**Hand-over note: visit to a warehouse systems integrator**

The customer builds automated stores for factories and distributors, and wants a driverless pallet stacker to place in its own installations. It expects to take 400 a year. The truck must find its way without tracks in the floor, take jobs from the integrator's fleet software by radio, and let a person on foot take over driving and lifting at any time.

**Load.** 1,300 kg with its centre 600 mm from the fork face, lifted by 3,100 mm. EUR pallets, 800 x 1,200 x 144 mm, are taken from the 800 mm side. The two openings there are 100 mm high and 227.5 mm wide, either side of a 145 mm block.

**Room.** Doors limit the height to 2.6 m with the forks down. Length at most 2.7 m, width at most 1.1 m. Truck and load together must stay within a 3,000 kg goods lift.

**Duty.** One 8-hour shift, 15 pallets an hour, 50 m each way, every pallet to full height. A full laden lift may take 20 s. The integrator's route plans assume 8 km/h on long straights. Floors are flat, dry, indoor concrete.

**Charging.** The integrator's stations lie in the floor: 24 V, 150 A, two sprung shoes side by side at 88 mm centres. They expect contacts 22 mm above the floor.

**Safety.** People walk in the same aisles. ISO 3691-4 applies.

**Service.** The integrator's fitters work on site with hand tools. The battery must come out where there is no hoist overhead.

**Cost.** A middle-priced truck. Purchase price counts, but a stopped truck stops the customer's store, so they won't trade reliability for it.

Choice of processes and suppliers is ours.

---

## What 1,300 kg at 3.1 m asks

The load is 12.75 kN, 600 mm ahead of the fork face. Truck and load may weigh 3,000 kg, which leaves 1,700 kg for the truck. Doors of 2.6 m rule out a mast that is as tall as its lift.

| Choice | Taken | Alternative, and why it loses |
|---|---|---|
| Holding the load | Arms under the forks, with wheels inside the pallet | Counterweight: load 0.75 m ahead of the front wheels and truck 0.45 m behind need 1,300 x 0.75 / 0.45 = 2,170 kg just to balance, 3,470 kg in all |
| Place of the arms | In the pallet's openings | Outside the pallet, with the same arms: 800 + 2 x (30 + 130) = 1,120 mm wide |
| Mast | Two stages, chains 2:1 | One stage: 3,100 + 480 to the upper roller is over 3.5 m |
| Lifting | Two rams behind the rails | One central ram: each pulley's 14 kN would bend the inner mast's head over 245 mm, against 77 mm with a ram at each side |
| Drive | One steered wheel and a sprung castor | Two fixed drive wheels: the load wheels, 1,530 mm away, would scrub sideways in every turn |

The load's centre lies 80 mm behind the load wheels, so it stays inside the wheelbase.

## Two wheels and two forks in a 100 mm opening

Lowered forks are 90 mm high and span 100 to 285 mm from the centreline; the openings span 72.5 to 300. Each fork is a 6 mm folded channel, 185 x 56 mm, with 15 mm ribs inside its legs. At the fork face it carries 6.38 kN x 600 mm = 3.8 kN m. Over about 28,500 mm³ that is 134 MPa in S355.

The arms run inside these channels. They are solid bars of 130 x 55 mm. I estimate 8 kN on each load wheel. With 830 mm of overhang that gives 8,000 x 830 / 65,500 = 101 MPa and 4 mm of sag. The 85 mm wheel stands higher than the underside of the fork's top, at 84 mm, so each fork has a window over it.

## A 2,075 mm mast that reaches 3,100 mm

The rams push the inner mast up by 1,550 mm, and two leaf chains double that. The rams carry 2 x (12.75 + 1.3 for the carriage) + 1.5 for the inner mast, which with friction is about 30.8 kN. Two 40 mm rods (2,513 mm²) need 123 bar; the relief valve opens at 140. A rod pinned over its 1,841 mm buckles at 77 kN and carries 15.4.

At 13 l/min the carriage rises at 172 mm/s. That is 2.67 kW of oil power from a 3 kW motor.

The rollers are 390 mm apart. At full lift the upper one stands at 480 + 1,550 = 2,030 mm, 45 below the rail's top, so there is no room for more. Load and chain form a couple of 12.75 kN x 860 mm, or 14 kN on each carriage roller. With the rams 51 mm and the chains' fixed ends 66 mm behind the mast's face, the outer mast takes 12.75 kN x (890 + 2 x 51 - 66) mm = 11.8 kN m; a rail of 75,400 mm³ sees 78 MPa.

Each chain pulls with 7.0 kN, so each pulley takes 14 kN on two double-row bearings. Each bears 7.0 kN against a static rating of 14.3.

## One wheel drives, steers and stops

- **Drive.** The 2.8 kW motor gives 122 N m at the 230 mm wheel, or 1,060 N. Rolling at 2 % of 26.6 kN asks 530 N. The 17.8:1 gearbox gives 9 km/h at 3,700 rpm.
- **Steering.** Turning on the spot asks about 0.8 x 7.6 kN x 17.5 mm = 106 N m. The gear motor gives 200 N m through an 84:18 gear pair. The gearbox hangs in a slewing ring under a 25 mm plate, whose seats are milled in one set-up to keep the gears in mesh. The motor stays still, so its power cables don't twist.
- **Stopping.** The 32 N m brake makes 570 N m at the wheel, or 5.0 kN, and stops the laden truck from 9 km/h in 1.7 m. That needs grip. The castor's spring gives way at 4.5 kN and leaves the rest to the drive wheel: under braking an estimated 7.6 kN with the drive end leading, but only 4.5 with the forks leading. Travel with the forks leading is therefore held to 1.2 m/s. The 1.7 m need a grip of 5.0 / 7.6 = 0.66 and leave out the scanners' and brake's delay; both have to be measured before the scanner fields are set.

## Seeing people, and giving them the handle

Two safety scanners of 275 degrees stand at diagonal corners and look out 120 mm above the floor. A laser on top navigates. Scanners and stop buttons have two channels. A trip drops the brake, the drives' torque and both contactors.

A short tiller tilts by 55 degrees and springs upright, where the brake is on. Upright and turned far aside, it would strike the cabinet. A spring bolt therefore lets it stand up only within 45 degrees of the middle.

## Pieces for 400 trucks a year

| Pieces | Material | Process, and what it asks |
|---|---|---|
| Chassis cross-walls, mast heads, forks, main carriage plates | S355 | Laser, folding, welding; axle holes are reamed after welding |
| Arms, mast rails | S355 | Sawn sections, constant along their length |
| Panels, columns, cabinet, brackets | S235 | Laser and folding; sliding fits get 0.8 mm a side for bends and paint |
| Skirts | Cast iron | Sand casting with draft; their weight loads the drive end |
| Hood, flap, lid; console | ABS; PC-ABS | Thermoforming on one-sided tools, no undercuts |
| Tiller shells; thumb switches | PA6-GF30; PC-ABS | Injection moulding in two-plate tools |
| Axles, pulleys, tiller shaft | C45 | Turning |
| Ring gear, pinion | C45 | Hobbing, induction hardening |

Motors, gearbox, slewing ring, castor, hydraulic power pack, battery, sensors and controllers are bought.

## Cables, building and battery

Harnesses climb inside the columns to the cabinet. One hose runs low through the rear wall and up to a manifold, and two more run down from there to the rams. The carriage's sensor cable has its own groove on a chain pulley.

Chassis and outer mast are welded first. Then come motor controllers, load wheels, castor, drive unit, power pack and rams. The carriage goes into the inner mast from below, and both are lowered into the outer mast. Tiller, columns, cabinet, skirts and scanners follow. Battery and covers go on last, because they come off first. The cabinet stands over the battery, so its 212 kg slide out on runners through a door in the left side.

## Check against the brief

- **1,300 kg by 3,100 mm:** missed when the load lies off centre, as one load wheel then carries more than its 900 kg. The stroke is there. The sections worked above see at most 134 MPa, against a yield of 335 or more, under a still, centred load; off-centre load and weld fatigue have to be worked out. To be tested for roller and chain ratings, overload and stability at full lift.
- **EUR pallet:** the forks fit, with 10 mm above them and 15 mm at their outer sides; whether the truck steers in that closely is to be tested.
- **Size:** met, 2,393 long (about 2,425 with the tiller lowered), 967 wide over the scanner guards, 2,356 high, within 2,700 x 1,100 x 2,600.
- **Goods lift:** met, 1,410 + 1,300 = 2,710 of 3,000 kg.
- **Lift in 20 s:** 18 s by pump flow; to be tested, as the motor has little reserve: even 20 s ask 2.4 kW of oil power, or 80 % efficiency of the pump.
- **8 km/h:** met with the drive end leading (9 km/h); missed with the forks leading (4.3 km/h). Can the route plans take every long straight with the drive end leading?
- **8-hour shift:** about 38 Wh a pallet x 120, plus 2 kWh for controls, is 6.6 of 9.0 kWh; to be tested.
- **15 pallets an hour:** 240 s each. 100 m at 1.2 m/s take 83 and the lift 18, which leaves 139 for lowering, turning and placing; to be timed on site.
- **Charging:** met with a new drive tyre, contacts 22 mm up at 88 mm centres. 8 mm of tyre wear would lower them by 8 x 1,222 / 1,530 = 6.4 mm, so four 1.5 mm shims lie above the contact block. One comes out with each of the castor's, which keeps the contacts between 20 and 22 mm; that the shoes follow those 2 mm is to be tested. The same wear sinks the front guard's edge by 8 x 1,723 / 1,530 = 9 mm. From 32 mm that would leave 23, where the sprung shoes would catch it, so the guard and both cross-walls are cut 9 mm higher over the shoes.
- **Free navigation, radio link, driving and lifting on foot:** provided; to be tested on site, with the fleet software and with drivers.
- **Battery without a hoist, service with hand tools:** not yet met. The battery slides out sideways, but at a friction of 0.3 its 212 kg ask about 620 N, too much for one fitter, so it needs rollers or a hand winch, and a table 92 mm high; the model has none of these yet. The fitters' access is to be tested.
- **ISO 3691-4:** missed with the forks leading, where a low pallet can hide people from the scanners; the rest is to be assessed.
- **Price:** not costed. **Reliability:** to be tested.

Weak spots:

- A low pallet can hide the floor ahead of the forks from both scanners. The sensors in the fork tips see only 0.6 m. Whenever the forks lead, the pallet must ride above the scanners' 120 mm plane, proved by a second safety height switch; how high it must be for them to see people beneath, and what that costs in stability, is to be tested.
- The load wheels carry about 820 kg of their 900, and nearly all 900 when braking with the forks leading, which leaves nothing for an off-centre load. Each arm needs two load wheels in tandem; the fork's longer window then has to be worked out for strength.
- Their cheeks hang 12 mm above the floor. How high are the sills of the customer's doors and goods lift, and how wide the gaps? If the cheeks would touch, they must be cut higher.
- Roller play of 0.6 mm in both stages lets the fork tips drop by about 4.5 mm. Forks and mast bend on top of that; the sum at full height has to be worked out for the racks.

The model that follows doesn't yet have the tandem wheels, the second height switch or the gear to draw the battery out. We can't release the truck until these and the higher-riding pallet are in and tested.

design.py (build123d, millimetres) builds the pieces and their assembly, and ends with product, the parts list, where each made piece names the folder of its shop programs. Its other words: bodies: what moves as one, the first standing still; joins: how the copies of a body hold; joints: a tree, each at 0 in the pose drawn; stops: copies that meet at the end of a range; couples: gears, screws, belts and cables; followers: pushed along until they touch; rolls: how it runs on the floor; springs: their two ends; cables: drawn only; order: each copy with the way it comes from, and how far; show: about six seconds of the product at work; along: threaded on before the wire is fixed; carries: the load of its use; yearly: how many are made in a year; spec: the ratings, loads, sizes and flows of such a product; drives: what moves each axis; tools: tool points with their payload; unit: two parts of one bought reducer or screw. Part 1 of 6:

FILE: design.py
"""Automated pallet stacker, 1,300 kg to 3,100 mm. X runs to the fork tips from the drive-side face of the mast; the right side is -Y."""
import functools
import math

from build123d import *


def grid(us, vs):
    return [(u, v) for u in us for v in vs]


def polar(r, angle, centre=(0, 0)):
    return centre[0] + r * math.cos(math.radians(angle)), centre[1] + r * math.sin(math.radians(angle))


def ring(pcd, count, start=0, centre=(0, 0)):
    return [polar(pcd / 2, start + 360 * k / count, centre) for k in range(count)]


def shifted(points, by):
    return [(u + by[0], v + by[1]) for u, v in points]


def both(half):
    """An outline that is symmetric about v = 0, from its one half."""
    return [*half, *((p[0], -p[1], *p[2:]) for p in reversed(half) if p[1])]


def across(half):
    """An outline that is symmetric about u = 0, from its one half."""
    return [*half, *((-p[0], *p[1:]) for p in reversed(half) if p[0])]


SIDES = (-1, 1)  # right, left
PITCH = {3: 0.5, 4: 0.7, 5: 0.8, 6: 1, 8: 1.25, 10: 1.5, 12: 1.75, 16: 2}
CLEAR = {3: 3.4, 4: 4.5, 5: 5.5, 6: 6.6, 8: 9, 10: 11, 12: 13.5, 16: 17.5}
CLINCH = {6: 8.7, 8: 10.5, 10: 14}  # holes for self-clinching nuts

# Chassis
HALF, BELLY = 400, 32  # half the body's width; ground clearance
PANEL_T, PANEL_TOP, PANEL_LIP, PANEL_LIP_ANGLE = 5, 841, 19, 40
PANEL_IN = HALF - PANEL_T
PANEL_EDGE = [(-432, 402), (-402, 818), (-384, PANEL_TOP), (-71, PANEL_TOP)]
VENTS = [(-305, -130, 819), (-305, -150, 799), (-305, -150, 778), (-305, -130, 758)]
VENT_HOLES = grid((-310, -226), (747, 831))
BAY_FAN, BAY_FAN_HOLES = (-182, 808), grid((-41.25, 41.25), (-41.25, 41.25))  # 92 mm fan
BULKHEAD_X, WALL_X, WALL_T, WALL_TOP = -376, -129, 10, 864
FLOOR_T = 12
DECK_Z, DECK_T, DECK_HALF = 350, 25, 352  # the drive plate
DECK_TOP = DECK_Z + DECK_T
KEEL_T, GUSSET_Y, GUSSET_T = 20, 338, 10
SKIRT_T, SKIRT_END, SKIRT_CREASE, SKIRT_DRAFT, SKIRT_SEAT_T = 17, 228, 105, 1.5, 10
SCOOP_Y, SCOOP_END, SCOOP_DEPTH = 285, -580, 6  # the skirt's lower corner is set back under a ledge
SCOOP_STOPS = {-1: SCOOP_END - 1, 1: -655}  # the left one leaves a seat for the corner fender
SKIRT_HOLES = [(-599, 224), (-425, 224), (-425, 71)]
GUARD_X, GUARD_T = -772, 10
FORK_Y, ARM_W, ARM_Z, ARM_TOP, ARM_END = 192.5, 130, 25, 80, 918  # the arms lie under the forks
LOAD_X, LOAD_D, LOAD_W, CHEEK_T, CHEEK_TOP = 970, 85, 95, 12, 80
AXLE_D, AXLE_HEAD, CLIP_GROOVE, CLIP_T, SPACER = 25, 4, (23.9, 1.3), 1.2, (32, 3, 17.2)  # DIN 471 circlip; the spacer's diameter, wall and length
CABLE_HOLE, CABLE_SLOT, HOSE_WAY = (0, 780), (126, 42), (70, 55)  # y and z in bulkhead and rear wall
HARNESS_HOLE = (345, 810)
HATCH, HATCH_R, DOOR_T, DOOR_LAP = (-350, -127, ARM_TOP + FLOOR_T, 615), (15, 50), 4, (11, 48)  # the battery slides out to the left; lower and upper radius
LINTEL_T, LINTEL_TOP, HAND_HOLE = 15, 741, (-290, -160, 520, 600)  # the hand hole lies before the battery plug
DOOR_HOLES = grid((-325, -155), (HATCH[2] - 32, HATCH[3] + 32))

# Drive and steering
DRIVE, CASTOR = (-560, -225), (-560, 252)
WHEEL_D, WHEEL_W, RIM_D, WHEEL_BOLTS = 230, 70, 180, ring(80, 5, 90)
CASTOR_D, CASTOR_W, CASTOR_H, TRAIL, CASTOR_HOLES = 140, 48, 186, 32, grid((-52.5, 52.5), (-40, 40))
CASTOR_HEAD, CASTOR_TRAVEL, CASTOR_SHIMS, CASTOR_SHIM_T, CASTOR_SEAT_T, CASTOR_POST = 172, 5, 4, 2, 15, (76.1, 8)  # a shim comes out for each 2 that the drive tyre wears
CASTOR_SEAT_Z = CASTOR_H + CASTOR_SHIMS * CASTOR_SHIM_T
MODULE, RING_TEETH, PINION_TEETH, GEAR_W, BACKLASH = 3, 84, 18, 20, 0.15
GEAR_Z, LAYSHAFT_Y = 294, 72
STEER = (DRIVE[0], DRIVE[1] + MODULE * (RING_TEETH + PINION_TEETH) / 2)
SLEW_OUT, SLEW_IN = ring(225, 6), ring(145, 6)
PILOT_D, STEER_PILOT_D, SLEW_PILOT_D, PILOT_PLAY, SLEW_PLAY = 110, 64, 200, 0.04, 0.12  # H8 seats that centre motors, gearbox, ring gear and slewing ring
SLEW_FACE_D, SLEW_FACE_DEPTH, SLEW_PILOT_DEPTH, STEER_PILOT_H = 246, 1, 5, 22
SLEW_H = DECK_Z + SLEW_FACE_DEPTH - GEAR_Z - GEAR_W
MOTOR_HOLES, STEER_HOLES, BRAKE_HOLES, ENCODER_HOLES = ring(184, 4, 45), ring(96, 4, 45), ring(132, 3, 30), ring(70, 2)
MOTOR_H, BRAKE_H = 240, 55
BEVEL_RATIO, HELICAL_RATIO = 5.4, 3.3

# Hydraulics and power electrics
PUMP, PUMP_Z, PUMP_BRACKET_Y, PUMP_HOLES = (-580, 244), 590, 150, [(-41, 30), (41, 30)]
PUMP_FEET, PUMP_MOTOR_HOLES, TANK_HOLES, GEAR_PUMP_HOLES = [(PUMP[0] + x, 113) for x in (-55, 55)], ring(164, 2, 45), ring(164, 2, 135), [(-22, -30), (22, 30)]
PRESSURE_PORT = (-20, 70, 30)
BATTERY, BATTERY_HOLES, BATTERY_Z = (212, 624, 462), [(-225, 530), (225, 530)], ARM_TOP + FLOOR_T
PLUG_Z, PLUG_NOSE, PLUG_L, BATTERY_PLUG, CHARGE_PLUG = 578, 15, 40, (-225, 260, 76, 1), (-300, 250, 50, -1)  # a plug: x, y, width and the way that it points
CHARGER, CHARGER_HOLES, CHARGER_LEADS, CHARGER_BOSS = (-252, -28), [(-30, 0), (30, 0)], [(-102, -20), (-102, 20)], (-111, -93, -32, 32)  # the screws end between the battery's runners
CONTACT_Z, CONTACT_HALF, RAMP_H, BOSS_H = BELLY - 10, 60, 13, FLOOR_T + 10  # the plates lie at least 10 under all steel in their lane, between ramps of 15 degrees
CONTACT_SHIM_T = 1.5  # one comes out with each of the castor's shims
CHARGER_Z = ARM_TOP - CASTOR_SHIMS * CONTACT_SHIM_T
SHOE_LANE = (CHARGER[1] - 80, CHARGER[1] + 80, BELLY - 20, BELLY + 9)  # cut out of the cross-walls, which sink as the drive tyre wears
COOLER_T, COOLER_HOLES = 8, grid((-160, 160), (392, 690))
INVERTERS, INVERTER_HOLES, STUD_PITCH, STUD_V, SIGNAL_V = [(-74, 590), (74, 590)], grid((-62, 62), (-100, 100)), 26, -70, 63
STEER_UNIT, SAFETY_MODULE, HORN, UNIT_HOLES, STEER_UNIT_HOLES = (61, 428), (-290, 725), (270, 725), [(0, -62), (0, 62)], [(-62, 0), (62, 0)]
TRAY_Z, TRAY_T, LUG_H, PLUS_X, MINUS_X = 698, 6, 26, -205, -245  # the switchgear stands in a row over the battery
FUSE, CONTACTORS, CONTROL_FUSE, FUSE_HOLES, CONTACTOR_HOLES = (PLUS_X, 150), [(PLUS_X, 8), (PLUS_X, -140)], (-310, 20), [(0, -55), (0, 55)], [(-42, 0), (42, 0)]
KEY_RELAY, RELAY_H, RELAY_HOLES = (CONTROL_FUSE[0], -110), 40, [(0, -40), (0, 40)]
POWER_HOLES = [(CONTACTORS[1][1] - 50, TRAY_Z + LUG_H), (140, TRAY_Z + LUG_H)]  # plus and minus through the bulkhead
TRAY_HOLES = [p for c, holes in ((FUSE, FUSE_HOLES), (CONTROL_FUSE, FUSE_HOLES), (KEY_RELAY, RELAY_HOLES), *((c, CONTACTOR_HOLES) for c in CONTACTORS)) for p in shifted(holes, c)]
HEIGHT_SWITCH, HEIGHT_SWITCH_HOLES, SWITCH_SHELF_T = (-62, -30, 232), [(0, -28), (0, 28)], 8  # its face stands 10 from the foot tie
WIRE_ENCODER, WIRE_ENCODER_HOLES, WIRE_ENCODER_H, WIRE_OUTLET = (92, 0), [(0, -50), (0, 50)], 70, 24

# Mast
MAST_H, STROKE = 2075, 1550
RAIL_D, RAIL_W, RAIL_T = 128, 40, 14
INNER_Y, INNER_Z, INNER_TOP, TIE_T, HEAD_T = 356.5, 45, 2058, 12, 25
HEAD_BAR, HEAD_RIB, HEAD_TIE_Y, HEAD_TIE_H = (30, 102), (20, 26, 220), 195, 50  # the head's middle stands forward, over the floor spot's beam; its rib's width, depth and half length
HEAD_VANE, VANE_T = (-190, -40, 2095), 10
ROLLER_ZS, ROLLER_D, STUB_D, STUB_SHOULDER, SPIGOT_D, SPIGOT_H = (90, 480), 99.4, 45, 3.5, 16, 4
ROLLER_SHIM = 2  # packed from 0.5 to 3.5 on each stub after welding, to leave 0.5 between nose and web
ROLLER_SEAT = STUB_SHOULDER + ROLLER_SHIM
HEAD_X, HEAD_Z, HEAD_STEP, HEAD_TOP, BAND_T, TIE_X = -136, 1790, 1925, 2049, 10, -115
RAM, RAM_Z, RAM_OD, RAM_BORE, ROD_D, RAM_SHELF_END = (-51, 322), 100, 60, 50, 40, 140
RAM_BASE_H, PISTON_H, PORT_Z, PORT_FACE, PORT_FLAT, BLEED_Z = 52, 40, 21, 27, 28, 15
GLAND_H, WIPER_GROOVE, WIPER_BORE, WIPER_LIP = 72, (48.6, 5.3), 43, 2  # ISO 6195 wiper housing: groove, and the bore and length of the lip that retains it
ROD_CHAMFER, ROD_LEAD, ROD_PILOT, ROD_THREAD = 1.6, (0.8, 3), (20, 8), 28  # the seals' lead-in of 20 degrees down to 38.4, and the piston's seat
MANIFOLD, MANIFOLD_H, MANIFOLD_PORTS, MANIFOLD_HOLES, HOSE_R = (-99, HOSE_WAY[0]), 35, (-35, 0, 35), [(0, -54), (0, 54)], 90
PISTON_Z = RAM_Z + RAM_BASE_H
GLAND_Z, ROD_LENGTH = PISTON_Z + PISTON_H + STROKE, INNER_TOP - HEAD_T - PISTON_Z - PISTON_H
PULLEY, PULLEY_R, PULLEY_W, CHAIN_Y, CHAIN_H, CHAIN_W, LUG_T, LUG_GAP = (-18, 1925), 48, 56, 245, 15, 22, 12, 61
PULLEY_BEARING_D, PULLEY_BEARING_W = 52, 20.6  # ISO 15 bearing 3205, one from each side of a pulley
SHEAVE_Y, SHEAVE_CABLE, SHEAVE_GRIP = 20, 6, 24  # the sensor cable's own groove, and its glands beside the anchors
PULLEY_SPAN, LOAD_SPAN = LUG_GAP + 2 * LUG_T + 0.5, ARM_W + 2 * CHEEK_T + 0.5  # between an axle's head and its circlip
SHELF_Z, ANCHOR_Z, ANCHOR_T, CLAMP_Z = 760, 200, 20, 1640
ANCHOR_HEAD, ANCHOR_SHANK, ANCHOR_STANDS, ANCHOR_NUT_H = 45, 130, (75, 45), 14.8  # the two anchors of a chain take up 90 together
CABLE_GRIPS = [(PULLEY[0] + way * (PULLEY_R + SHEAVE_GRIP), -CHAIN_Y - SHEAVE_Y) for way in SIDES]

# Carriage
FORK_W, FORK_H, FORK_T, FORK_R, FORK_TOP = 185, 56, 6, 10, 90
FORK_ROOT, FORK_FACE, FORK_KINK, FORK_TIP, FORK_TIP_W = 150, 290, 1250, 1541, 110
FORK_WINDOW = (857, 1090, 52)
CARRIAGE_T, RIB_T, SENSOR_BAR_X = 20, 15, 120
BACK_T, BEAM_X, FORK_CHEEK_T = 12, FORK_ROOT + 8, 8
CARRIAGE_Y = FORK_Y + FORK_W / 2 + FORK_CHEEK_T + CARRIAGE_T
OVERRUN_Z, NOSE_Z = INNER_TOP - HEAD_T - HEAD_TIE_H / 2, 444  # two screws stop the carriage 5 beyond its stroke if the chains go slack
SENSOR_Z, SENSOR_HOLES, MAST_SENSOR = 546, [(-22, 0), (22, 0)], (-108, 270)
TIP_END, TIP_FLATS = FORK_TIP - FORK_KINK - FORK_R - FORK_T, [w / 2 - FORK_R - FORK_T for w in (FORK_W, FORK_TIP_W)]  # the flat top of a tip: its length, and half its width at both ends
TIP_ANGLE, TIP_HOLES = math.degrees(math.atan2(TIP_FLATS[0] - TIP_FLATS[1], TIP_END)), [(169, 12), (72, 9)]  # back from the nose, and down from the bend
HOLDER_T, HOLDER_X, TIP_EYE = 8, 40, (-20, -41)  # the tip's sensor looks out under the nose
HEEL_Z, HEEL_LEAD, HUB, HUB_HOLES = 120, -62, (-160, 150), [(-58, 0), (58, 0)]  # the heel sensor looks at the pallet's deck

# Covers
WASHER_T = 1.6  # ISO 7089 M6, captive on the screws that bear on a cover
COVER_HOLE = 7.8  # lets a cover grow and stray by 0.9 either way
NOTCH_W, CONSOLE_NOTCH = 100, 309  # hood and console slide off the tiller's shaft and its gate
BADGE, BADGE_FLOOR = (116, 731, 769), -736  # the shallow field between the lamps: half its width, bottom and top
HOOD_WALL, HOOD_Z, HOOD_BACK, HOOD_HALF, RECESS_X = 4, 325, -379, 381, -706
CONSOLE_AT, CONSOLE_SLOPE, CONSOLE_WALL, CONSOLE_DECK, CONSOLE_HALF, PEDESTAL_Z = (-738, 0, 810), 14, 4, 68, 327, 975
CONSOLE_GAP, CONSOLE_HOLES, CUTOFF, GAUGE, DASH_KNOB = 1.5, [(282, -275), (282, 275)], (245, -232), (245, -137), (245, 137)
HOOD_HOLES = [(-110, DECK_Z + DECK_T / 2), (110, DECK_Z + DECK_T / 2)]
FLAP_RELIEFS = across([(138, 449), (242, 411), (238, 214)])  # small holes at the corners of its facets
FLAP_X, FLAP_BACK, FLAP_WALL, FLAP_NOTCH, FLAP_HOLES = -778, -716, 3, 241, [(-110, 283), (110, 283)]
LID_Z, LID_TOP, LID_WALL, HANDLE_Y, HANDLE_XS = 865, 908, 3, 338, (-188, -162)
LAMP = [(163, 803), (299, 803), (293, 782), (171, 765)]
BEZEL = [(145, 810), (318, 810), (305, 772, 8), (162, 754, 6)]

# Tiller
TILLER_X, TILT_Z, TILT_RANGE, LEAN = -460, 1085, 55, 24
BRIDGE_Z, BRIDGE_T, HOUSING_H, HOUSING_HOLES = 806, 10, 70, ring(88, 4, 45)
SWING_PIN_D, SWING_PIN_Z, SWING_PIN_ROOT, SWING_STOP_Y, SWING_STOP_T = 16, 14, 8, 62, 10
HOUSING_TOP = BRIDGE_Z + BRIDGE_T + 10
YOKE_Z, YOKE_IN, YOKE_T, YOKE_HOLES, SWING_SENSOR_HOLES = 980, 48, 6, ring(29, 4, 45), ring(61, 2, 90)
STOP_R, STOP_D, STOP_ANGLE, SPRING_R, SPRING_WIRE, SPRING_TURNS, SPRING_ANGLE = 33, 18, -52, 20, 5, 6.5, 100
STOP_AT, SPRING_LEG = polar(STOP_R, STOP_ANGLE), STOP_ANGLE - math.degrees(math.asin((STOP_D + SPRING_WIRE) / 2 / STOP_R))
YOKE_BASE_T, FILLER_T, FILLER_HOLES = 15, 10, [(-32, 845), (32, 845)]
GATE_ANGLE, GATE_TILT, BOLT_X, BOLT_D, BOLT_HEAD, BOLT_STROKE = 45, 22, 35, 10, 16, 11.5  # the tiller swings past this angle only from this tilt on
LOBE_R, LOBE_D, LOBE_ANGLE = 46, 28, -56  # on the lever; it presses the gate bolt down as the arm rises
LOBE_AT, BOLT_TIP = polar(LOBE_R, LOBE_ANGLE), PEDESTAL_Z + 0.5 - BOLT_STROKE
BOLT_TOP = TILT_Z + LOBE_AT[1] - math.sqrt(LOBE_D**2 / 4 - (BOLT_X - BOLT_HEAD / 2 - LOBE_AT[0]) ** 2)
TILT_PIN_HALF, FOOT_SEAT, TILT_SENSOR_HOLES = 60, 63, ring(38, 2, 90)
# Along the arm from the tilt pin; heights run toward the forks.
LEVER_T, LEVER_EDGES, LEVER_HOLES = 12, {-1: -4, 1: 30}, {-1: [(75, 0), (125, 0), (280, 0)], 1: [(100, 0)]}
SHELL_T, DRUM_R, DRUM_HALF, SHELL_TIP, NECK_SEAM = 3, 52, 46.5, {-1: 382, 1: 400}, 113
# Rows of neck and head: place, half the width, height below and above the seam.
HEAD_ROWS = [(20, 45, 42, 34), (90, 46, 26, 48), (140, 50, 14, 59), (195, 80, 22, 80), (260, 100, 35, 99), (320, 83, 45, 82), (365, 70, 51, 55), (410, 66, 46, 24)]
# A grip: place, across, half its width and half its thickness. Beyond GRIP_ROOT it sweeps toward the operator.
GRIP_ROWS = [(364, 94, 16, 16), (364, 125, 16, 16), (358, 170, 16, 16), (339, 216, 16, 16), (306, 236, 17, 17), (271, 204, 22, 19), (245, 148, 34, 22), (228, 96, 48, 24), (222, 40, 50, 24)]
GRIP_ROOT, GRIP_SWEEP, GRIP_SCREW_ROWS = 101, 0.14, (1, 3, 5)
SWITCH_AT, SWITCH_Y, SWITCH_RANGE, SWITCH_FLATS, WING_ANGLE = (364, 0), 60, 25, 8, 60
BLOCK_Z, BLOCK_END, BLOCK_HOLES, BELLY_TRAVEL, BELLY_STEMS = -30, 383, [(330, -15), (330, 15)], 6, [(-17, -19), (17, -19)]
ROCKERS, ROCKER_Z, HORN_BUTTON, HORN_BUTTON_Z, SOUND_SLOTS = [(284, -61), (284, 61)], -22, (285, 0), 86, [(228 + 9 * k, 30) for k in range(6)]
SWING_END, SWING_COLLAR, DAMPER_W = 34, 27.5, 16  # the shaft's end and the set screw, below the housing

# Columns, cabinet and sensor head
COLUMN_X, COLUMN_T, COLUMN_Z, COLUMN_TOP, COLUMN_IN, POST_T = -130, 4, 873, 1788, 300, 12
COLUMN_Y, POST_FOOT, POST_RELIEF = PANEL_IN + COLUMN_T, 330, (-106, 846, 40)  # the post runs on down inside the panel, with a round relief for the panel's lip
BUTTON_X, BUTTON_ZS, BUTTON_HOLE = -64, (1362, 1317, 1271, 1225), 22.5  # IEC 60947-5-1 panel hole
COLUMN_HOLES = [(-95, 1770), (-33, 1770), (-95, 1501), (-95, 1105), (-95, 903), (-33, 903), (BUTTON_X, 1392), (BUTTON_X, 1195)]
CAB_X, CAB_SEAM, CAB_HALF, CAB_Z, CAB_TOP, CAB_R = -355, -277, 383, 1412, 1767, 50
SHEET_T, PLATE_T, SLIDE_PLAY = 3, 4, 0.8  # rack and fronts slide in with this play a side, for their bends and their paint
SCREEN_ZS, SCREEN_Y, SCREEN_HOLE_ZS, STRIP_T = (910, 1409), 286, (1080, 1360), 6  # the clear guard before the mast
CAB_MOUNTS, CAB_CABLE, HARNESS_D = grid((-335, 335), (1450, 1735)), (345, 1505), 36
CAB_FRONT_HOLES, CAB_RACK_HOLES = [(-255, 1729), (-255, 1504), (-265, 1459), (-265, 1437)], [(-159, 1749), (-205, 1459), (-159, 1437)]
RACK_SHIM, RACK_SHIM_WAYS = (60, 18), [(-1, 0, 0), (0, 0, 1), (0, 0, 1)]  # packs the play at each of the rack's screws, and the way that its tail points
FASCIA_Z, FASCIA_PLAY, FASCIA_STUDS = 1502, 1, grid((-290, 290), (1600, 1730))
PANEL_Z, PANEL_BUTTONS, PANEL_STOP, PANEL_KEY, DISPLAY_HOLES = 1510, (218, 180, 142), -135, -190, grid((-95, 95), (-30, 30))
FAN, FAN_HOLES, INDICATOR, INDICATOR_HOLES = (-180, 1681), grid((-35.75, 35.75), (-35.75, 35.75)), (-190, 1577), [(-40, 0), (40, 0)]
RACK_X, COMPUTER, SAFETY_UNIT, ETHERNET, CONVERTER = -146, (-200, 1655), (10, 1655), (160, 1655), (270, 1655)
BOARD, BOARD_SIZE, BOARD_HOLES = (-200, 1495), (120, 80), grid((-54, 54), (-34, 34))
AERIAL = (-316, 335)
PLINTH_XS, PLINTH_H, PLINTH_YS, HEAD_CABLE = (-285, -185), 25, (-250, 250), (-235, 0)
BOX_X, BOX_SEAM, BOX_BACK, BOX_HALF, BOX_TOP = -349, -275, -150, 326, 1988
BOX_Z = CAB_TOP + PLINTH_H
BOX_HOLES, POST_X, POST_HOLES, POST_W = [(-253, 1955), (-253, 1823)], -214, (1949, 1898), 25
POST_Y, POST_OFFSET = -BOX_HALF + SHEET_T + POST_W / 2, 3.5  # the screws stand off centre to let two cables by
NAV, NAV_HOLES, BEACON_HOLES, DISC, DISC_D, DISC_ZS = (-211, -214), grid((-35, 35), (0,)), grid((0,), (-40, 40)), (-198, -214), 228, (2192, 2246)
NAV_RODS = [polar(97, a, DISC) for a in (0, 132, 217)]
CURTAIN, CURTAIN_TILT, CURTAIN_Y, CURTAIN_HOLES, CURTAIN_FOOT = (-510, 2018), 29, 45, [(-505, 2022), (-470, 2015), (-496, 2064)], [(-320, 0), (-270, 0)]
SPOTS, SPOT_TILT = [((-330, -170), 0), ((-176, 90), 180)], 27
STILTS, STILT_D, STILT_FOOT = grid((-305, -218), (235, 345)), 12, [(-280, 262), (-243, 262)]
TOP_X, TOP_Y, TOP_Z, PAN_Z = (-532, -86), (130, 370), (2200, 2297), 2140
TOP_HOLES, RADIO_FEET = [(x, 2272) for x in (-472, -390, -308, -226)], grid((-450, -156), (-90, 90))
COMPUTER_HOLES = grid((-70, 70), (-72, 72))
BOARD_PLUGS = [(-36, -27), (18, -27), *((15 * k - 45, 25) for k in range(7))]
LID_CABLES, NAV_CABLE = [(-215, 0), (-285, -170), (-215, 90), (-262, 300)], (NAV[0] + 80, NAV[1] - 30)

# Safety scanners
MOUNT_T, MOUNT_X, MOUNT_Y, MOUNT_TOP, SLIT, SHELF_T = 6, -207, 362, 306, (110, 131), 5
SIDE_SCANNER, SCANNER_BACK, SCANNER_HOLES = (219, -MOUNT_Y - 52), 52, [(-20, 162), (20, 162)]
MOUNT_HOLES, MOUNT_BOLTS, FENDER_BOLT, MOUNT_SLOT = [(-80, 285), (48, 285), (-36, 184), (67, 184)], [(-46, 267), (-183, 161)], (-76, 58), (-150, 269)
CORNER_KNEE, CORNER_ANGLE, CORNER_TOP, CORNER_BOLTS, CORNER_FENDER_BOLTS, CORNER_CABLE = (-722, HALF + MOUNT_T), 135, 278, [(-632, 160), (-632, 245)], [(-632, 56), (-632, 92)], (-680, 250)
FENDER_PIN = (64, 70)  # keeps the fender from turning on its one bolt
RIB_Z, STAY_T, STAY_HOLES = 198, 4, [(104, 160), (122, 178)]
CORNER_SCANNER = polar(SCANNER_BACK, CORNER_ANGLE, polar(38, CORNER_ANGLE + 90, CORNER_KNEE))
CORNER_X, CORNER_Y = -852, 493

TOP, SIDE, END = Plane.XY, Plane.XZ, Plane.YZ  # sketch planes; their normals are +Z, -Y and +X
CONSOLE = Location(CONSOLE_AT, (0, -CONSOLE_SLOPE, 0))
ARM = Plane((0, 0, 0), x_dir=(-math.sin(math.radians(LEAN)), 0, math.cos(math.radians(LEAN))), z_dir=(math.cos(math.radians(LEAN)), 0, math.sin(math.radians(LEAN))))
CORNER_PLACE = Location((*CORNER_SCANNER, 0), (0, 0, CORNER_ANGLE + 90))
AXLE = Plane((0, 0, WHEEL_D / 2), x_dir=(1, 0, 0), z_dir=(0, 1, 0))
LAYSHAFT = Plane((0, LAYSHAFT_Y, 0))
SWITCH = ARM.from_local_coords((SWITCH_AT[0], 0, SWITCH_AT[1]))


# Sketches and features


def outline(points):
    """A closed outline through (u, v), or (u, v, corner radius)."""
    with BuildSketch() as sketch:
        Polygon(*[p[:2] for p in points], align=None)
        for u, v, radius in (p for p in points if len(p) > 2):
            fillet(sketch.vertices().sort_by_distance((u, v, 0))[0], radius)
    return sketch.sketch


def frame(u0, u1, v0, v1, radius=0):
    return outline([(u, v, radius) if radius else (u, v) for u, v in ((u0, v0), (u1, v0), (u1, v1), (u0, v1))])


def discs(d, points=((0, 0),)):
    with BuildSketch() as sketch:
        with Locations(*points):
            Circle(d / 2)
    return sketch.sketch


def hexagon(flats, at=(0, 0)):
    with BuildSketch() as sketch:
        with Locations(at):
            RegularPolygon(flats / 2, 6, major_radius=False)
    return sketch.sketch


def slot(length, width, at, angle=0):
    with BuildSketch() as sketch:
        with Locations(at):
            SlotOverall(length, width, rotation=angle)
    return sketch.sketch


def bent(path, t, radius):
    """The section of a folded sheet. The path runs along one face with the metal on its left; radius is the inner one, unless a corner gives its own."""
    ways = [(Vector(b[:2]) - Vector(a[:2])).normalized() for a, b in zip(path, path[1:])]
    near, far = [], []
    for p, before, after in zip(path, [ways[0], *ways], [*ways, ways[-1]]):
        q = Vector(p[:2]) + Vector(-before.Y - after.Y, before.X + after.X) * (t / (1 + before.dot(after)))
        turn, r = before.cross(after).Z, p[2] if len(p) > 2 else radius
        near.append((*p[:2], r + t * (turn > 0)) if abs(turn) > 1e-6 else p[:2])
        far.append((q.X, q.Y, r + t * (turn < 0)) if abs(turn) > 1e-6 else (q.X, q.Y))
    return outline(near + far[::-1])


def pad(on, sketch, depth, mode=Mode.ADD, taper=0):
    extrude(on * sketch, abs(depth), dir=on.z_dir * math.copysign(1, depth), taper=taper, mode=mode)


def pocket(on, sketch, depth=None):
    """Cuts to a depth along the plane's normal, or through all."""
    pad(on if depth else on.offset(-2500), sketch, depth or 5000, Mode.SUBTRACT)


def drill(on, d, points=((0, 0),), depth=None):
    pocket(on, discs(d, points), depth)


def tap(on, d, points, depth):
    """Blind threads, with the tap drill three pitches deeper."""
    drill(on, d, points, depth)
    drill(on, round(d - PITCH[d] + 0.01, 1), points, depth + math.copysign(3 * PITCH[d], depth))


def turned(profile, on=TOP, mode=Mode.ADD):
    """Revolves (radius, height) about the plane's normal."""
    revolve(Plane(on.origin, on.x_dir, -on.y_dir) * outline(profile), Axis(on.origin, on.z_dir), mode=mode)


def fold(on, t, a, b, angle, radius, length, flare=(0, 0), shape=None):
    """A bend along a to b of a sheet that lies on the plane, and its flange to the left. Gives the flange's plane."""
    start, end = on.from_local_coords(a), on.from_local_coords(b)
    root, span = Plane(start, end - start, on.z_dir), (end - start).length
    hinge = Axis(start + on.z_dir * (t + radius if angle > 0 else -radius), root.x_dir * math.copysign(1, angle))
    revolve(Plane(start, root.x_dir, -root.y_dir) * frame(0, span, 0, t), hinge, abs(angle))
    flange = Plane(hinge.position + (start - hinge.position).rotate(hinge, abs(angle)), root.x_dir, root.z_dir.rotate(hinge, abs(angle)))
    pad(flange, outline([(0, 0), (span, 0), *(shape(span) if shape else [(span + flare[1], length), (-flare[0], length)])]), t)
    return flange


def cushion(corners, radius):
    """The hull of these corners, grown by a radius, so that all its edges are round."""
    with BuildPart() as part:
        ConvexPolyhedron(corners)
        offset(amount=radius, kind=Kind.ARC)
    return part.part


def seat_for(d):
    """The radius of an N7 seat for a bearing's outer ring."""
    return (d - 0.02) / 2


def pairs(corners):
    return [(x, side * y, z) for x, y, z in corners for side in SIDES if y or side > 0]


def teeth(count):
    """An involute spur gear of 20 degrees, with a tooth on +X. The roots are those that a hob with round tips leaves."""
    pitch, nose = MODULE * count / 2, 0.38 * MODULE
    base, tip, sunk = pitch * math.cos(math.radians(20)), pitch + MODULE, 1.25 * MODULE - nose
    involute = lambda r: math.degrees(math.tan(a := math.acos(min(base / r, 1))) - a)
    half = lambda r: 90 / count - math.degrees(BACKLASH / 2 / pitch) + involute(pitch) - involute(r)

    def root(angle):
        run, (u, v) = sunk / math.tan(math.radians(angle)), polar(nose, angle)
        return math.hypot(run + u, pitch - sunk - v), 180 / count - math.degrees(math.atan2(run + u, pitch - sunk - v) - (run - 0.064 * MODULE - BACKLASH / 2) / pitch)

    low = root(20)[0]
    flank = [root(90), root(45), *((r, half(r)) for r in (low, (low + tip) / 2, tip))]
    tooth = [*((r, -a) for r, a in flank), (tip, 0), *reversed(flank), (flank[0][0], 180 / count)]
    points = [polar(r, a + 360 * k / count) for k in range(count) for r, a in tooth]
    return Face(Wire([Edge.make_three_point_arc(points[k], points[k + 1], points[(k + 2) % len(points)]) for k in range(0, len(points), 2)]))


def cones(on, d, points, height, mode=Mode.ADD, draft=1):
    """Moulded bosses and holes, which widen away from the plane."""
    with Locations(*[Plane(on.from_local_coords(point), on.x_dir, on.z_dir * height) for point in points]):
        Cone(d / 2, d / 2 + abs(height) * math.tan(math.radians(draft)), abs(height), align=(Align.CENTER, Align.CENTER, Align.MIN), mode=mode)


def moulding(skin, room, beyond):
    """What lies between the cavity's skin and the core's room, on this side of the parting."""
    with BuildPart() as part:
        add(skin)
        add(beyond, mode=Mode.SUBTRACT)
        add(room, mode=Mode.SUBTRACT)
    return part.part


def beneath(on):
    with BuildPart() as part:
        pad(on, frame(-600, 600, -600, 600), -200)
    return part.part


def at(point, way):
    """The place of a screw or button that points out along way."""
    return Plane(point, z_dir=way).location


def facing(x, y, z):
    """The place of a unit on an upright plate, looking toward the drive end."""
    return Plane((x, y, z), x_dir=(0, -1, 0), z_dir=(-1, 0, 0)).location


def outward(x, y, z):
    """The place of a unit on a side of the truck, looking away from the middle."""
    return Plane((x, y, z), x_dir=(-math.copysign(1, y), 0, 0), z_dir=(0, math.copysign(1, y), 0)).location


# Covers: thermoformed ABS, trimmed level at the rim, and a moulded handle. Each has a form, which with wall = 0 is its outside and with its wall the tool.


@functools.cache
def hood_shape(wall):
    """The hood before recess and pocket: bowed front that leans back, round corners, sloping top."""
    with BuildPart() as part:
        for z, front in ((260, -766), (940, -731.5)):
            with BuildSketch(TOP.offset(z)):
                add(outline(both([(front + wall, 0, 2500), (front + 13 + wall, 366 - wall, 80 - wall), (HOOD_BACK + 25, HOOD_HALF + 1 - wall)])))
        loft(ruled=True)
        top = Plane((HOOD_BACK, 0, 902), z_dir=(-0.16, 0, 1)).offset(-wall)
        split(bisect_by=top, keep=Keep.BOTTOM)
        roof = part.faces().sort_by(Axis.Z)[-1]
        fillet([e for e in roof.edges() if e.center().X < HOOD_BACK], 22 - wall)
    return part.part


@functools.cache
def hood_form(wall):
    with BuildPart() as part:
        add(hood_shape(wall))
        recess = [(RECESS_X - 10, 256, 200), (RECESS_X - 10, 256, 597), (RECESS_X - 10, 150, 636), (RECESS_X - 10, 60, 650)]
        add(cushion(pairs([*recess, *((x - 80, y + 22, 705) for x, y, z in recess), (RECESS_X - 90, 278, 200)]), 10 + wall), mode=Mode.SUBTRACT)
        fillet([e for e in part.edges(Select.NEW) if e.center().Z > 300], 9 - wall)
        add(cushion(pairs([(x, y, z) for x, y, z in ((-742, 46, 668), (-800, 62, 708), (-800, 62, 650), (-742, 46, 650))]), 8 + wall), mode=Mode.SUBTRACT)  # finger grip
        half, low, high = BADGE
        field = [(BADGE_FLOOR - 5 - out / 3 + (z - low) / 20, half - 5 + out, z + way * (out - 5)) for out in (0, 30) for z, way in ((low, -1), (high, 1))]
        add(cushion(pairs(field), 5 + wall), mode=Mode.SUBTRACT)
        add(CONSOLE * cushion(pairs([(x, CONSOLE_HALF + y, z) for x in (-60, 440) for y, z in ((-3, 7), (16, 70))]), 7 + wall), mode=Mode.SUBTRACT)
        fillet([e for e in part.edges(Select.NEW) if e.center().X < HOOD_BACK + 20], 9 - wall)
    return part.part


def notch(x):
    """Runs from round the tiller's shaft out through the rear rim."""
    return slot(200 + NOTCH_W, NOTCH_W, (x + 100, 0))


def make_hood():
    with BuildPart() as part:
        add(hood_form(0))
        add(hood_form(HOOD_WALL), mode=Mode.SUBTRACT)
        pad(TOP.offset(HOOD_Z), frame(-800, HOOD_BACK, -HALF, HALF), 700, Mode.INTERSECT)
        floor = Plane(CONSOLE).offset(1)
        pocket(TOP.offset(850), notch(TILLER_X), 60)
        drill(floor, 25, [CUTOFF, GAUGE, DASH_KNOB], -10)
        drill(floor, COVER_HOLE, CONSOLE_HOLES, -10)
        drill(END, COVER_HOLE, HOOD_HOLES)
        drill(END, 7, [(side * 230, 788) for side in SIDES])
        drill(SIDE, 7, [(-440, 864)])
    return part.part


def console_form(wall):
    """Dash pad, two wings and the tiller's pedestal, on the plane of the hood's pocket."""
    r, level = 8 - wall, lambda x, y, z: tuple((CONSOLE.inverse() * Pos(x, y, z)).position)
    with BuildPart() as part:
        add(cushion(pairs([(7, 0, -20), (15, 272, -20), (42, 319, -20), (365, 319, -20), (11, 0, 4), (19, 272, 4), (45, 317, 4), (360, 317, 4)]), r))
        add(cushion(pairs([(4, 0, -20), (12, 274, -20), (40, 321, -20), (190, 321, -20), (22, 0, 30), (29, 266, 30), (53, 310, 28), (70, 0, 38), (190, 307, 38)]), r))
        add(cushion(pairs([(178, 310, -20), (305, 310, -20), (208, 296, CONSOLE_DECK - 9), (294, 296, CONSOLE_DECK - 9)]), r))
        for side in SIDES:
            add(cushion([(x, side * y, z) for x, y, z in [(135, 170, -20), (135, 316, -20), (312, 316, -20), (312, 150, -20), (182, 195, CONSOLE_DECK - 8), (182, 300, CONSOLE_DECK - 8), (302, 300, CONSOLE_DECK - 8), (302, 170, CONSOLE_DECK - 8)]], r))
        add(cushion(pairs([level(-600, 104, 820), level(-364, 104, 884), level(-568, 70, PEDESTAL_Z - 26), level(-528, 76, PEDESTAL_Z - 8), level(-392, 76, PEDESTAL_Z - 8)]), r))
        add(cushion([(x, y, CONSOLE_DECK + z) for x, y in grid((200, 255), (208, 288)) for z in (4, 20)], 8 + wall), mode=Mode.SUBTRACT)  # tray
    return part.part


def make_console():
    with BuildPart() as part:
        add(console_form(0))
        add(console_form(CONSOLE_WALL), mode=Mode.SUBTRACT)
        split(bisect_by=TOP.offset(CONSOLE_GAP))
        drill(TOP, COVER_HOLE, CONSOLE_HOLES)
        drill(TOP, BUTTON_HOLE, [CUTOFF, GAUGE, DASH_KNOB])
        pocket(TOP, notch(CONSOLE_NOTCH))
    return part.part


def flap_form(wall):
    r, back = 8 - wall, FLAP_BACK + 20
    with BuildPart() as part:
        face = [(249, FLAP_NOTCH + 10), (249, 416), (142, 456)]
        add(cushion(pairs([*((FLAP_X + 8, y, z) for y, z in face), (back, 254, FLAP_NOTCH + 5), (back, 254, 452), (back, 152, 494)]), r))
        for side in SIDES:
            add(cushion([(x, side * y, z) for x, y, z in [*((FLAP_X + x, y, z) for x, z in ((9, 300), (5, 205), (14, 144)) for y in (174, 247)), *((back, y, z) for y in (169, 252) for z in (139, 305))]], r))
    return part.part


def make_flap():
    with BuildPart() as part:
        add(flap_form(0))
        add(flap_form(FLAP_WALL), mode=Mode.SUBTRACT)
        split(bisect_by=END.offset(FLAP_BACK), keep=Keep.BOTTOM)
        drill(END, COVER_HOLE, FLAP_HOLES)
        drill(END, 5, FLAP_RELIEFS)
        drill(Plane((FLAP_BACK - 6, 0, 480), z_dir=(-1, 0, 2), x_dir=LEFT), 5, grid((-105, 0, 105), (0,)), 20)
    return part.part


def lid_form(wall):
    r, low, top = 12 - wall, LID_Z - 20, LID_TOP - 12
    with BuildPart() as part:
        add(cushion(pairs([(-347, 367, low), (-143, 367, low), (-340, 360, top - 1), (-147, 360, top - 1)]), r))
        for side in SIDES:
            add(cushion([(x, side * y, z) for x, y, z in [*((x, y, low) for x in (-363.5, -142) for y in (135, 369)), *((-360.5, y, top - 16) for y in (139, 365)), *((x, y, top) for x in (-345, -146) for y in (140, 362))]], r))
    return part.part


def make_battery_lid():
    with BuildPart() as part:
        add(lid_form(0))
        add(lid_form(LID_WALL), mode=Mode.SUBTRACT)
        split(bisect_by=TOP.offset(LID_Z))
        drill(TOP, CLEAR[6], grid(HANDLE_XS, (-HANDLE_Y,)))
        drill(TOP, CLEAR[8], grid(HANDLE_XS, (HANDLE_Y,)))  # the right end is located, the left may grow by 1.5
    return part.part


def handle_form(wall):
    with BuildPart() as part:
        add(cushion([(x, y, z) for x, z, inset in ((-201, -10, 0), (-147, -10, 0), (-197, 7, 1), (-157, 27, 2), (-148, 27, 2)) for y in (inset - 15, 115 - inset)], 5 - wall))
        cones(TOP.offset(SHELL_T - 2 * wall), 13 + 2 * wall, [(x, 0) for x in HANDLE_XS], 40, Mode.SUBTRACT)
        if wall:
            cones(TOP.offset(SHELL_T + 1), CLEAR[6], [(x, 0) for x in HANDLE_XS], -SHELL_T - 4)
    return part.part


def make_lid_handle():
    return moulding(handle_form(0), handle_form(2.5), beneath(TOP))


def on_hood(shape, proud, hole=None):
    """A patch of this outline that lies on the hood's front."""
    with BuildPart() as part:
        pad(END.offset(-760), outline(shape), 70)
        if hole:
            pocket(END, outline(hole))
        add(hood_shape(-proud), mode=Mode.INTERSECT)
        add(hood_shape(0), mode=Mode.SUBTRACT)
    return part.part


def make_lamp_bezel_left():
    return on_hood(BEZEL, 6, [(y + dy, z + dz) for (y, z), (dy, dz) in zip(LAMP, ((-0.5, 0.5), (0.5, 0.5), (0.5, -0.5), (-0.5, -0.5)))])


def make_lamp_bezel_right():
    return mirror(make_lamp_bezel_left(), SIDE)


def make_running_lamp_left():
    return on_hood(LAMP, 5)


def make_running_lamp_right():
    return mirror(make_running_lamp_left(), SIDE)


def make_console_spacer():
    with BuildPart() as part:
        pad(TOP, discs(12), CONSOLE_DECK - CONSOLE_WALL)
        drill(TOP, 7)
    return part.part


# Skirt: two grey iron castings that also ballast the drive end, drawn sideways out of the sand


def skirt_plan(z, front, corner, rear, radius):
    return TOP.offset(z) * outline([(front, 0), (front + 14, -corner, radius), (-340, -rear), (-340, 0)])


def skirt_scoop(side):
    """What the lower corner lacks; it fades out along the side."""
    with BuildPart() as kept:
        for z, front in ((15, -753), (SKIRT_CREASE + 20, -786)):
            with BuildSketch(TOP.offset(z)):
                add(outline([(front + SCOOP_DEPTH, 0), (front + 14 + SCOOP_DEPTH, 1.5 * SCOOP_DEPTH - HALF, 105), (SCOOP_END, -HALF - 0.5), (SCOOP_END, 0)]))
        loft(ruled=True)
    with BuildPart() as part:
        pad(SIDE.offset(HALF + 5), frame(-830, SCOOP_STOPS[side], 0, SKIRT_CREASE + 8), SCOOP_Y - HALF - 5, taper=2)
        add(kept.part, mode=Mode.SUBTRACT)
    return part.part


def skirt_block(side):
    """A skirt with its core, lying on the right."""
    with BuildPart() as part:
        loft([skirt_plan(z, front, HALF, HALF, 105) for z, front in ((15, -753), (SKIRT_CREASE, -780), (420, -779))], ruled=True)
        profile = [(-800, 27), (-373, 27), (-373, 358), (-436, 402), (-459, 402), (-462, 346, 42), (-800, 316)]
        pad(SIDE.offset(SKIRT_END), outline(profile), HALF + 1 - SKIRT_END, Mode.INTERSECT, SKIRT_DRAFT)
        skin = [f for f in part.faces() if f.center().Z > SKIRT_CREASE and abs(f.normal_at().Z) < 0.02 and f.center().X < -450 and f.center().Y < -SKIRT_END - 1 and f.area > 8000]
        chamfer([e for f in skin for e in f.edges() if e.bounding_box().min.Z > 300 and e.center().X < -450], 13, 13)
        add(skirt_scoop(side), mode=Mode.SUBTRACT)
    return part.part


def skirt_room():
    inner = HALF - SKIRT_T
    room = [(10, -736, inner, inner, 88), (SKIRT_CREASE, -763, inner, inner, 88), (265, -762, inner, inner, 88), (292, -767, 368.5, 384, 81), (430, -760, 368.5, 384, 81)]
    with BuildPart() as part:
        loft([skirt_plan(*row) for row in room], ruled=True)
        pad(END.offset(-800), outline([(-200, 124), (-264, 128), (-264, 420), (-200, 420)]), 100)  # room for the flap
        pad(END.offset(-800), frame(-HOOD_HALF - 1.5, -200, HOOD_Z - 3, HOOD_Z + 100, 2.5), 460)  # the hood slides out over this ledge
    return part.part


@functools.cache
def skirt_casting(side):
    with BuildPart() as part:
        add(skirt_block(side))
        add(skirt_room(), mode=Mode.SUBTRACT)
    return part.part


def make_skirt_right():
    with BuildPart() as part:
        add(skirt_casting(-1))
        drill(SIDE, CLEAR[8], SKIRT_HOLES)
    return part.part


def make_skirt_left():
    with BuildPart() as part:
        add(mirror(skirt_casting(1), SIDE, mode=Mode.PRIVATE))
        drill(SIDE, CLEAR[8], SKIRT_HOLES)
        drill(SIDE, 10, CORNER_BOLTS + CORNER_FENDER_BOLTS)
        drill(SIDE, 22, [CORNER_CABLE])
    return part.part


# Chassis: laser-cut plate, welded in a jig together with the outer mast


def side_panel():
    """The right side, with its inner face on y = 0 and lips folded in along the front and the top."""
    with BuildPart() as part:
        pad(SIDE, outline([(0, BELLY), (0, PANEL_TOP - 5), (-68, PANEL_TOP - 5), *reversed(PANEL_EDGE), (-434, 400), (BULKHEAD_X + 1, 357), (BULKHEAD_X + 1, BELLY)]), PANEL_T)
        for a, b, flare in zip(PANEL_EDGE, PANEL_EDGE[1:], ((0, 5), (5, 8), (8, 0))):
            way = (Vector(b) - Vector(a)).normalized()
            fold(SIDE, PANEL_T, Vector(a) + way, Vector(b) - way, -PANEL_LIP_ANGLE, PANEL_T, PANEL_LIP, flare)
        for x0, x1, z in VENTS:
            pocket(SIDE, slot(x1 - x0, 10, ((x0 + x1) / 2, z)), PANEL_T)
        drill(SIDE, 4.5, VENT_HOLES, PANEL_T)
    return part.part


def make_side_panel_right():
    with BuildPart() as part:
        add(side_panel())
        drill(SIDE, CLINCH[8], [p for p in MOUNT_HOLES if p[0] < 0])
        drill(SIDE, CLINCH[10], [*MOUNT_BOLTS, FENDER_BOLT])
        drill(SIDE, 20, [MOUNT_SLOT])
    return part.part


def hatch():
    (x0, x1, z0, z1), (low, high) = HATCH, HATCH_R
    return outline([(x0, z0, low), (x1, z0, low), (x1, z1, high), (x0, z1, high)])

def make_side_panel_left():
    with BuildPart() as part:
        add(mirror(side_panel(), SIDE, mode=Mode.PRIVATE))
        pocket(SIDE, hatch())
        drill(SIDE, CLINCH[8], [p for p in DOOR_HOLES if p[1] < HATCH[2]])
        drill(SIDE, CLEAR[8], [p for p in DOOR_HOLES if p[1] > HATCH[3]])
    return part.part


def make_hatch_lintel():
    """Arches over the hatch inside the panel, in line with the column post, and takes the mast's moment from rear wall to bulkhead."""
    with BuildPart() as part:
        pad(SIDE, frame(BULKHEAD_X + WALL_T, WALL_X, HATCH[3] - 15, LINTEL_TOP), LINTEL_T)
        pocket(SIDE, hatch())
        drill(SIDE, 8, [p for p in DOOR_HOLES if p[1] > HATCH[3]])
    return part.part


def make_battery_door():
    (x0, x1, z0, z1), (dx, dz) = HATCH, DOOR_LAP
    with BuildPart() as part:
        pad(SIDE, frame(x0 - dx, x1 + dx, z0 - dz, z1 + dz, 15), -DOOR_T)
        drill(SIDE, CLEAR[8], DOOR_HOLES)
        pocket(SIDE, frame(*HAND_HOLE, 25))
    return part.part


def make_bulkhead():
    with BuildPart() as part:
        pad(END, outline(across([(PANEL_IN, BELLY), (PANEL_IN, PANEL_TOP), (PANEL_IN - 20, WALL_TOP - 4), (PANEL_IN - 20, WALL_TOP)])), WALL_T)
        pocket(END, frame(*SHOE_LANE, 6))
        pocket(END, slot(*CABLE_SLOT, CABLE_HOLE))
        drill(END, 30, [HOSE_WAY, *POWER_HOLES])
        drill(END, 8, COOLER_HOLES)
        drill(END, 10, FILLER_HOLES)
        drill(END, 6, shifted(UNIT_HOLES, SAFETY_MODULE) + shifted(UNIT_HOLES, HORN))
        drill(END, 86, [BAY_FAN])
        drill(END, 4, shifted(BAY_FAN_HOLES, BAY_FAN))
    return part.part


def make_rear_wall():
    with BuildPart() as part:
        notches = [(FORK_Y + side * (ARM_W + 1) / 2, z) for side, z in ((-1, BELLY), (-1, ARM_TOP), (1, ARM_TOP), (1, BELLY))]
        pad(END, outline(across([*notches, (PANEL_IN, BELLY), (PANEL_IN, PANEL_TOP), (PANEL_IN - 20, WALL_TOP - 4), (PANEL_IN - 20, WALL_TOP)])), WALL_T)
        drill(END, 30, [HOSE_WAY])
        drill(END, HARNESS_D + 8, [(side * HARNESS_HOLE[0], HARNESS_HOLE[1]) for side in SIDES])
        drill(END, CLEAR[10], BATTERY_HOLES)
        pocket(END, frame(*SHOE_LANE, 6))
    return part.part


def make_battery_floor():
    with BuildPart() as part:
        pad(TOP, frame(BULKHEAD_X + WALL_T, WALL_X, -PANEL_IN, PANEL_IN), FLOOR_T)
        drill(TOP, 30, [(CHARGER[0], -350)])  # drain
        drill(TOP, 8, shifted(CHARGER_HOLES, CHARGER))
        pocket(TOP, Pos(CHARGER) * frame(CHARGER_BOSS[0] - 20, CHARGER_BOSS[1] + 3, CHARGER_BOSS[2] - 3, CHARGER_BOSS[3] + 3, 6))
    return part.part


def make_switchgear_tray():
    """Bridges the battery bay under its lid; the battery's leads pass its left end."""
    with BuildPart() as part:
        pad(TOP, frame(BULKHEAD_X + WALL_T, WALL_X, -230, 225), -TRAY_T)
        drill(TOP, 6, TRAY_HOLES)
    return part.part


def drive_plate_blank(stock=0):
    """As the laser leaves it, with this much left in the two bores."""
    with BuildPart() as part:
        nose = RECESS_X + HOOD_WALL
        pad(TOP, outline(both([(nose, 0), (nose, 290), (nose + 50, DECK_HALF), (BULKHEAD_X, DECK_HALF)])), DECK_T)
        drill(TOP, PILOT_D - stock, [DRIVE])
        drill(TOP, CLEAR[10], shifted(SLEW_OUT, DRIVE))
        drill(TOP, 8, shifted(MOTOR_HOLES, DRIVE) + shifted(STEER_HOLES, STEER))
        drill(TOP, STEER_PILOT_D - stock, [STEER])
        drill(TOP, 50, [(PUMP[0], HOSE_WAY[0])])
        drill(TOP, 10, PUMP_FEET)
        tap(END.offset(nose), 6, [(y, DECK_T / 2) for y, z in HOOD_HOLES], 14)
    return part.part


def make_drive_plate():
    """The slewing ring's seat and both motors' bores are milled in one set-up."""
    with BuildPart() as part:
        add(drive_plate_blank())
        drill(TOP, SLEW_FACE_D, [DRIVE], SLEW_FACE_DEPTH)
        drill(TOP, SLEW_PILOT_D, [DRIVE], SLEW_PILOT_DEPTH)
    return part.part


def make_keel():
    """Props the drive plate, and carries the front guard and the flap."""
    with BuildPart() as part:
        nose, guard, seat = RECESS_X + HOOD_WALL + 6, GUARD_X + GUARD_T, FLAP_X + FLAP_WALL + 6
        pad(SIDE.offset(-KEEL_T / 2), outline([(BULKHEAD_X, 60), (BULKHEAD_X, DECK_Z), (nose, DECK_Z), (nose, 296, 10), (seat, 296), (seat, 268), (nose, 268, 10), (nose, 232, 10), (guard, 232), (guard, 125), (-690, 60)]), KEEL_T)
    return part.part


def make_drive_gusset():
    with BuildPart() as part:
        pad(SIDE, outline([(0, 0), (0, 260), (-15, 260), (-130, 15), (-130, 0)]), GUSSET_T)
    return part.part


def make_skirt_seat():
    with BuildPart() as part:
        pad(SIDE, outline([(BULKHEAD_X, 45), (BULKHEAD_X, 255), (-620, 255, 10), (-620, 200, 10), (-450, 45, 10)]), SKIRT_SEAT_T)
        drill(SIDE, 8, SKIRT_HOLES)
    return part.part


def make_front_guard():
    with BuildPart() as part:
        pad(SIDE.offset(-SKIRT_END + 1), bent([(0, FLAP_NOTCH - 3), (0, SKIRT_CREASE - 14), (19, BELLY)], GUARD_T, 15), 2 * SKIRT_END - 2)
        for side in SIDES:
            pocket(END, frame(*sorted((side * 159, side * 260)), 127, 300, 6))
        pocket(Plane((19, 0, BELLY), LEFT, (SKIRT_CREASE - 14 - BELLY, 0, 19)), frame(*SHOE_LANE[:2], -20, 10, 6))  # square to the sloping leg
    return part.part


def make_flap_bar():
    with BuildPart() as part:
        pad(END, frame(-125, 125, -14, 13, 4), 6)
        drill(END, 6, [(y, 0) for y, z in FLAP_HOLES])
    return part.part


def make_castor_post():
    d, wall = CASTOR_POST
    return washer(d - 2 * wall, d, DECK_Z - CASTOR_SEAT_Z - CASTOR_SEAT_T)


def castor_flange(t, holes):
    with BuildPart() as part:
        pad(TOP, frame(-70, 70, -57, 57, 10), t)
        drill(TOP, holes, CASTOR_HOLES)
        drill(TOP, 60)  # for the castor's spring housing
    return part.part


def make_castor_seat():
    return castor_flange(CASTOR_SEAT_T, 10)


def make_castor_shim():
    return castor_flange(CASTOR_SHIM_T, CLEAR[10])


def make_pump_bracket():
    face = PUMP_BRACKET_Y + 10
    with BuildPart() as part:
        pad(END.offset(-80), bent([(PUMP_BRACKET_Y - 55, DECK_TOP), (face, DECK_TOP), (face, PUMP_Z + 58)], 10, 12), 160)
        drill(SIDE, CLEAR[10], shifted(PUMP_HOLES, (0, PUMP_Z)))
        pocket(SIDE, slot(88, 28, (0, PUMP_Z + 60), 90))  # open at the top for the port's elbow
        drill(TOP, CLEAR[10], shifted(PUMP_FEET, (-PUMP[0], 0)))
    return part.part


def make_tiller_bridge():
    with BuildPart() as part:
        back = BULKHEAD_X - TILLER_X
        pad(TOP, outline(both([(-58, 0), (-58, 58, 30), (back, 130)])), BRIDGE_T)
        drill(TOP, 70.5)
        drill(TOP, 8, HOUSING_HOLES)
    return part.part


def make_swing_stop():
    with BuildPart() as part:
        pad(SIDE, outline([(0, 0), (0, 34), (14, 34, 4), (36, 8), (36, 0)]), SWING_STOP_T)
    return part.part


def make_notch_filler():
    """Closes the console's notch behind the tiller, and is its gate: the gate bolt can sink into it only in the middle of the swing."""
    half, axis, shaft = NOTCH_W / 2 - 3, (TILLER_X, 0), 24
    with BuildSketch() as gate:
        SlotArc(Edge.make_three_point_arc(*(polar(BOLT_X, angle, axis) for angle in (-GATE_ANGLE, 0, GATE_ANGLE))), BOLT_D + 1)
        Polygon(axis, *(polar(BOLT_X, angle, axis) for angle in (-GATE_ANGLE, 0, GATE_ANGLE)), align=None)
    with BuildPart() as part:
        pad(SIDE.offset(-half), bent([(BULKHEAD_X, BRIDGE_Z + BRIDGE_T + 12), (BULKHEAD_X, PEDESTAL_Z), (TILLER_X - 8, PEDESTAL_Z)], FILLER_T, 12), 2 * half)
        pocket(TOP, gate.sketch + slot(100, 2 * shaft, (TILLER_X + shaft - 50, 0)))
        drill(END, CLEAR[10], FILLER_HOLES)
    return part.part
